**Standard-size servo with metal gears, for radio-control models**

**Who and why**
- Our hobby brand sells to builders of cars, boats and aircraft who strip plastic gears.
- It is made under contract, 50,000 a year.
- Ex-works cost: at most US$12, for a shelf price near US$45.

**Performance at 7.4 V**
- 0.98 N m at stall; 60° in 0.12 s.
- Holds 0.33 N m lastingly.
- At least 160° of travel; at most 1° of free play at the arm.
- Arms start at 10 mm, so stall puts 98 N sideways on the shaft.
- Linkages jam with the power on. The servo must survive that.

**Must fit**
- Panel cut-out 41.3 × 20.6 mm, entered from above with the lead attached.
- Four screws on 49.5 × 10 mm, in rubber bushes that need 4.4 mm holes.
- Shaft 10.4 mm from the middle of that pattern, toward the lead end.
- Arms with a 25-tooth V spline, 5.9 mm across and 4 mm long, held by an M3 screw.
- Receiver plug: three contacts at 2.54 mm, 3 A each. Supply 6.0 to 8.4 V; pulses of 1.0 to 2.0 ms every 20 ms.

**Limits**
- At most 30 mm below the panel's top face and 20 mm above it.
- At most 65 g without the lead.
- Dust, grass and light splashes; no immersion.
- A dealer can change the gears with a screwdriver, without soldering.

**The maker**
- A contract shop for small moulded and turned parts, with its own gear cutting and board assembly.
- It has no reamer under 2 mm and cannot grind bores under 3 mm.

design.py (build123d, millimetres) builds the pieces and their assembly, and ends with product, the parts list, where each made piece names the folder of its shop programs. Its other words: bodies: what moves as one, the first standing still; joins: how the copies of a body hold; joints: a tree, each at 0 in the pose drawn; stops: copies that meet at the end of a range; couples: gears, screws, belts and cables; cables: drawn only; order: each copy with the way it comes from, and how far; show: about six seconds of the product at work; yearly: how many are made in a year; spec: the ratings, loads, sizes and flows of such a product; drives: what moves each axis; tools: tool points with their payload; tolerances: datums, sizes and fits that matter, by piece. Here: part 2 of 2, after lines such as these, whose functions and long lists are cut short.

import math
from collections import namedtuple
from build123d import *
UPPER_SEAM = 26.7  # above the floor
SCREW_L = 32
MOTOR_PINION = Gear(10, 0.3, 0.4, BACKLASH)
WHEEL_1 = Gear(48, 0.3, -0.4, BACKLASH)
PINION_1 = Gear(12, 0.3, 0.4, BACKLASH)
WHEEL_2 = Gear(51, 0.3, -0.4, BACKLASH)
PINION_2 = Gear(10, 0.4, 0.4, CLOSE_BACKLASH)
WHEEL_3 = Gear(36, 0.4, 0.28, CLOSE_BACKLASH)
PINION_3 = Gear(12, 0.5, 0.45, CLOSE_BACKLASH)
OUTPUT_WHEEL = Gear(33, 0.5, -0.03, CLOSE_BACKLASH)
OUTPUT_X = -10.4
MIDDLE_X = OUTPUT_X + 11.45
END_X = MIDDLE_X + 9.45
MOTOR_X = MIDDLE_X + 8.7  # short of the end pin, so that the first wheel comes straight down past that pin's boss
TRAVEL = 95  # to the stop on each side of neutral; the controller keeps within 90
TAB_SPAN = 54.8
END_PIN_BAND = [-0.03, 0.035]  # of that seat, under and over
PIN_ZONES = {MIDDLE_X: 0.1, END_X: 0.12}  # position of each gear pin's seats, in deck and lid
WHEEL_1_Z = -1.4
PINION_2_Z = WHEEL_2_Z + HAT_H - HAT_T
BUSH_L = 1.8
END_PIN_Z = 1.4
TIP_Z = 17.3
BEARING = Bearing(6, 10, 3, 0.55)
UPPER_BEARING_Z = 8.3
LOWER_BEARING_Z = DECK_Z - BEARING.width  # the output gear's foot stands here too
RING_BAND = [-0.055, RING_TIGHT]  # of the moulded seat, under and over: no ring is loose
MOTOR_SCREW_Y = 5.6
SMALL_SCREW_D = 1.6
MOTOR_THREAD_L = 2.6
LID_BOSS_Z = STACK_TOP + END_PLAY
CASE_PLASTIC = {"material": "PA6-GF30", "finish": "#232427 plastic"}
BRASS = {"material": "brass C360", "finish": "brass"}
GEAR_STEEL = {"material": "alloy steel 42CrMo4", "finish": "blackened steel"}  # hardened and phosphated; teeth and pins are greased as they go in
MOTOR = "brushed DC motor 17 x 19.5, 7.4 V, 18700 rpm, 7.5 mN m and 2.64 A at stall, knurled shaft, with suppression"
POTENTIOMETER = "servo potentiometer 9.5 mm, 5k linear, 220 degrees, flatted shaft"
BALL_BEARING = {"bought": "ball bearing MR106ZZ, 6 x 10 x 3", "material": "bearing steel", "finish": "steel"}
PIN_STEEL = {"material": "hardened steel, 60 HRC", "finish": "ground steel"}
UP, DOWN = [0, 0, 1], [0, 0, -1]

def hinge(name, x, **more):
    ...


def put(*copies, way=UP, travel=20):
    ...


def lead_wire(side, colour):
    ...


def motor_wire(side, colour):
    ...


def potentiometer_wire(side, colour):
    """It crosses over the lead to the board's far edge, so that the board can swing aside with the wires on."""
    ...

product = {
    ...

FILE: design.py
    "pieces": {
        "Top case": {"folder": "top_case", **CASE_PLASTIC},
        "Middle case": {"folder": "middle_case", **CASE_PLASTIC},
        "Bottom cover": {"folder": "bottom_cover", **CASE_PLASTIC},
        "Label": {"folder": "label", "material": "PET", "finish": "#2e2d32 plastic"},
        "Output gear": {"folder": "output_gear", **BRASS},
        "Coupler": {"folder": "coupler", "material": "acetal (POM)", "finish": "black plastic"},
        "First wheel": {"folder": "first_wheel", **BRASS},
        "Second wheel": {"folder": "second_wheel", **BRASS},
        "Third wheel": {"folder": "third_wheel", **BRASS},
        "First pinion": {"folder": "first_pinion", **GEAR_STEEL},
        "Second pinion": {"folder": "second_pinion", **GEAR_STEEL},
        "Third pinion": {"folder": "third_pinion", **GEAR_STEEL},
        "Motor pinion": {"folder": "motor_pinion", **BRASS},
        "Pin bush": {"folder": "pin_bush", **BRASS},
        "Grommet": {"folder": "grommet", "material": "rubber NBR", "finish": "black rubber"},  # drawn unsqueezed
        "Board pad": {"folder": "board_pad", "material": "foam", "finish": "dark grey foam"},  # likewise
        "Control board": {"folder": "control_board", "material": "FR4", "finish": "green plastic"},
        "Motor": {"bought": MOTOR, "material": "steel", "finish": "zinc steel", "grams": 17.5,
                  "threads": [{"male": False, "d": SMALL_SCREW_D, "pitch": 0.35, "from": [0, y, 0], "to": [0, y, -MOTOR_THREAD_L]} for y in (-MOTOR_SCREW_Y, MOTOR_SCREW_Y)]},
        "Motor shaft": {"bought": MOTOR, "material": "steel", "finish": "steel", "grams": 0.3},
        "Potentiometer": {"bought": POTENTIOMETER, "material": "PBT", "finish": "#2f6b45 plastic", "grams": 1.1},
        "Potentiometer shaft": {"bought": POTENTIOMETER, "material": "steel", "finish": "steel", "grams": 0.25},
        "Upper bearing inner ring": {**BALL_BEARING, "grams": 0.2},
        "Upper bearing outer ring": {**BALL_BEARING, "grams": 0.5},
        "Lower bearing inner ring": {**BALL_BEARING, "grams": 0.2},
        "Lower bearing outer ring": {**BALL_BEARING, "grams": 0.5},
        "Middle pin": {"bought": "hardened ground pin 2 h6 x 13, steel", **PIN_STEEL, "grams": 0.32},
        "End pin": {"bought": "hardened ground pin 2 h6 x 8.5, steel", **PIN_STEEL, "grams": 0.21},
        "Stop pin": {"bought": "hardened dowel pin 2 m6 x 6, steel, ISO 8734", **PIN_STEEL, "grams": 0.15},
        "Case screw": {"bought": f"TAPPING 2x{SCREW_L}", "finish": "blackened steel"},
        "Motor screw": {"bought": "ISO7045 M1.6x4"},  # set with thread lock
        "Potentiometer screw": {"bought": "TAPPING 1.6x5"},
        "Plug": {"bought": "servo plug JR, 3 crimp contacts at 2.54 mm, 3 A", "material": "PA6", "finish": "black plastic", "grams": 0.5},
    },
    "bodies": {
        "case": ["Middle case-1"],
        "output": ["Output gear-1", "Stop pin-1", "Coupler-1", "Upper bearing inner ring-1", "Lower bearing inner ring-1", "Potentiometer shaft-1"],
        "gear 3": ["Third wheel-1", "Third pinion-1"],
        "gear 2": ["Second wheel-1", "Second pinion-1"],
        "gear 1": ["First wheel-1", "First pinion-1"],
        "rotor": ["Motor shaft-1", "Motor pinion-1"],
    },
    "joins": [
        ["First pinion-1", "First wheel-1", "press"],
        ["Second pinion-1", "Second wheel-1", "press"],
        ["Third pinion-1", "Third wheel-1", "press"],
        ["Motor pinion-1", "Motor shaft-1", "press"],
        ["Stop pin-1", "Output gear-1", "press"],
        ["Coupler-1", "Output gear-1", "press"],
        ["Coupler-1", "Potentiometer shaft-1", "press"],
        ["Upper bearing outer ring-1", "Top case-1", "press"],
        ["Lower bearing outer ring-1", "Middle case-1", "press"],
        ["Control board-1", "Middle case-1", "press"],
        ["Pin bush-1", "Middle case-1", "press"],
        ["Pin bush-2", "Top case-1", "press"],
        ["Pin bush-3", "Top case-1", "press"],
        ["Label-1", "Top case-1", "glue"],  # label and pad are self-adhesive
        ["Board pad-1", "Bottom cover-1", "glue"],
    ],
    "joints": [
        hinge("output", OUTPUT_X, range=[-TRAVEL, TRAVEL]),
        hinge("gear 3", MIDDLE_X),
        hinge("gear 2", END_X),
        hinge("gear 1", MIDDLE_X),
        hinge("rotor", MOTOR_X),
    ],
    "stops": [{"joint": "output", "at": side * TRAVEL, "between": ["Stop pin-1", "Top case-1"]} for side in (-1, 1)],
    "couples": [
        {"follows": "gear 3", "drive": "output", "ratio": -OUTPUT_WHEEL.teeth / PINION_3.teeth, "between": ["Third pinion-1", "Output gear-1"]},
        {"follows": "gear 2", "drive": "gear 3", "ratio": -WHEEL_3.teeth / PINION_2.teeth, "between": ["Second pinion-1", "Third wheel-1"]},
        {"follows": "gear 1", "drive": "gear 2", "ratio": -WHEEL_2.teeth / PINION_1.teeth, "between": ["First pinion-1", "Second wheel-1"]},
        {"follows": "rotor", "drive": "gear 1", "ratio": -WHEEL_1.teeth / MOTOR_PINION.teeth, "between": ["Motor pinion-1", "First wheel-1"]},
    ],
    "drives": [{"joint": "output", "by": ["Motor-1", "Motor shaft-1"], "rated": 0.33, "peak": 0.98, "speed": 500, "brake": False}],
    "tools": [{"on": "Output gear-1", "at": [OUTPUT_X, 0, UPPER_SEAM + TIP_Z], "payload_kg": 3.3}],
    # Supply: 7.4 V (6.0 to 8.4) from the receiver, 2.64 A at stall, by the red and brown wires of the lead (22 AWG) to J1.
    # 3.3 V: from U2 on the board, 6 mA, for the controller U1 and the potentiometer.
    # Command: the orange wire, pulses of 1.0 to 2.0 ms every 20 ms, to U1's timer input.
    # Motor: H-bridge Q1 to Q4, which drives, brakes or coasts, by two wires of 26 AWG from M1. Potentiometer: U1's converter, by three wires from RV1.
    # Duty limit: U1 measures the supply and lets no pack stall above 0.98 N m, about 88% duty on a full one.
    # Overload: U1 sums the motor's heat from its duty and the output's speed; after 2 s at stall it cuts the duty to a third, and further if the jam lasts.
    # There is no holding brake, fuse or stop button: without the supply the servo goes slack.
    "cables": [
        lead_wire(-1, "brown plastic"), lead_wire(0, "red plastic"), lead_wire(1, "orange plastic"),
        motor_wire(-1, "black plastic"), motor_wire(1, "red plastic"),
        potentiometer_wire(-1, "red plastic"), potentiometer_wire(0, "white plastic"), potentiometer_wire(1, "black plastic"),
    ],
    "order": [
        {"group": "drive", "steps": [{"put": ["Motor-1", "Motor shaft-1"]}, put("Motor pinion-1")]},
        {"group": "gear 1", "steps": [{"put": ["First wheel-1"]}, put("First pinion-1")]},
        {"group": "gear 2", "steps": [{"put": ["Second wheel-1"]}, put("Second pinion-1")]},
        {"group": "gear 3", "steps": [{"put": ["Third wheel-1"]}, put("Third pinion-1", way=DOWN)]},
        {"group": "output", "steps": [{"put": ["Output gear-1"]}, put("Stop pin-1"), put("Coupler-1", way=DOWN)]},
        {"group": "lid", "steps": [{"put": ["Top case-1"]}, put("Pin bush-2", "Pin bush-3", way=DOWN),
                                   put("Upper bearing inner ring-1", "Upper bearing outer ring-1", way=DOWN)]},
        {"group": "cover", "steps": [{"put": ["Bottom cover-1"]}, put("Board pad-1")]},
        {"put": ["Middle case-1"]},
        put("Pin bush-1", "End pin-1"),
        put("Lower bearing inner ring-1", "Lower bearing outer ring-1"),
        put("Potentiometer-1", "Potentiometer shaft-1", way=DOWN, travel=35),
        put("Potentiometer screw-1", "Potentiometer screw-2", way=DOWN),
        put("@drive", way=DOWN, travel=30),
        put("Motor screw-1", "Motor screw-2"),
        put("Middle pin-1"),
        put("@gear 1"),
        put("@gear 2"),
        put("@output"),  # with the potentiometer at its middle and the stop pin toward the lead; the journal enters its bearing before the coupler meets the flats
        put("@gear 3"),
        put("@lid", travel=25),
        put("Grommet-1", way=DOWN),  # grommet, board and plug go in as one, on the soldered lead
        put("Control board-1", way=DOWN),
        put("Plug-1"),
        put("@cover", way=DOWN),
        put(*[f"Case screw-{n}" for n in (1, 2, 3, 4)], way=DOWN, travel=35),
        put("Label-1"),
    ],
    "tolerances": {  # the core pins of these seats are corrected from the first shots
        "Middle case": {"features": [{"at": [OUTPUT_X, 0, LOWER_BEARING_Z + BEARING.width / 2], "size": RING_BAND},
                                     {"at": [MIDDLE_X, 0, WHEEL_1_Z - BUSH_L / 2], "position": PIN_ZONES[MIDDLE_X]},
                                     {"at": [END_X, 0, (END_PIN_Z + PINION_2_Z) / 2], "size": END_PIN_BAND, "position": PIN_ZONES[END_X]}]},
        "Top case": {"features": [{"at": [OUTPUT_X, 0, UPPER_BEARING_Z + BEARING.width / 2], "size": RING_BAND},
                                  *[{"at": [x, 0, LID_BOSS_Z + BUSH_L / 2], "position": zone} for x, zone in PIN_ZONES.items()]]},
    },
    "show": [{"move": {"output": 90}, "seconds": 1.2}, {"move": {"output": -90}, "seconds": 2}, {"move": {"output": 45}, "seconds": 1.2},
             {"move": {"output": -45}, "seconds": 0.8}, {"move": {"output": 0}, "seconds": 0.8}],
    "spec": {"size": [TAB_SPAN, None, UPPER_SEAM + TIP_Z], "grams": 56, "volts": 7.4, "watts": 20, "mates": [["Output gear-1", "M3"]],
             "loads": [{"joint": "output", "newton_metres": 0.98},
                       {"on": "Output gear-1", "newtons": 98, "way": [0, 1, 0], "at": [OUTPUT_X, 0, UPPER_SEAM + TIP_Z]}]},  # at stall, on an arm of 10 mm
}
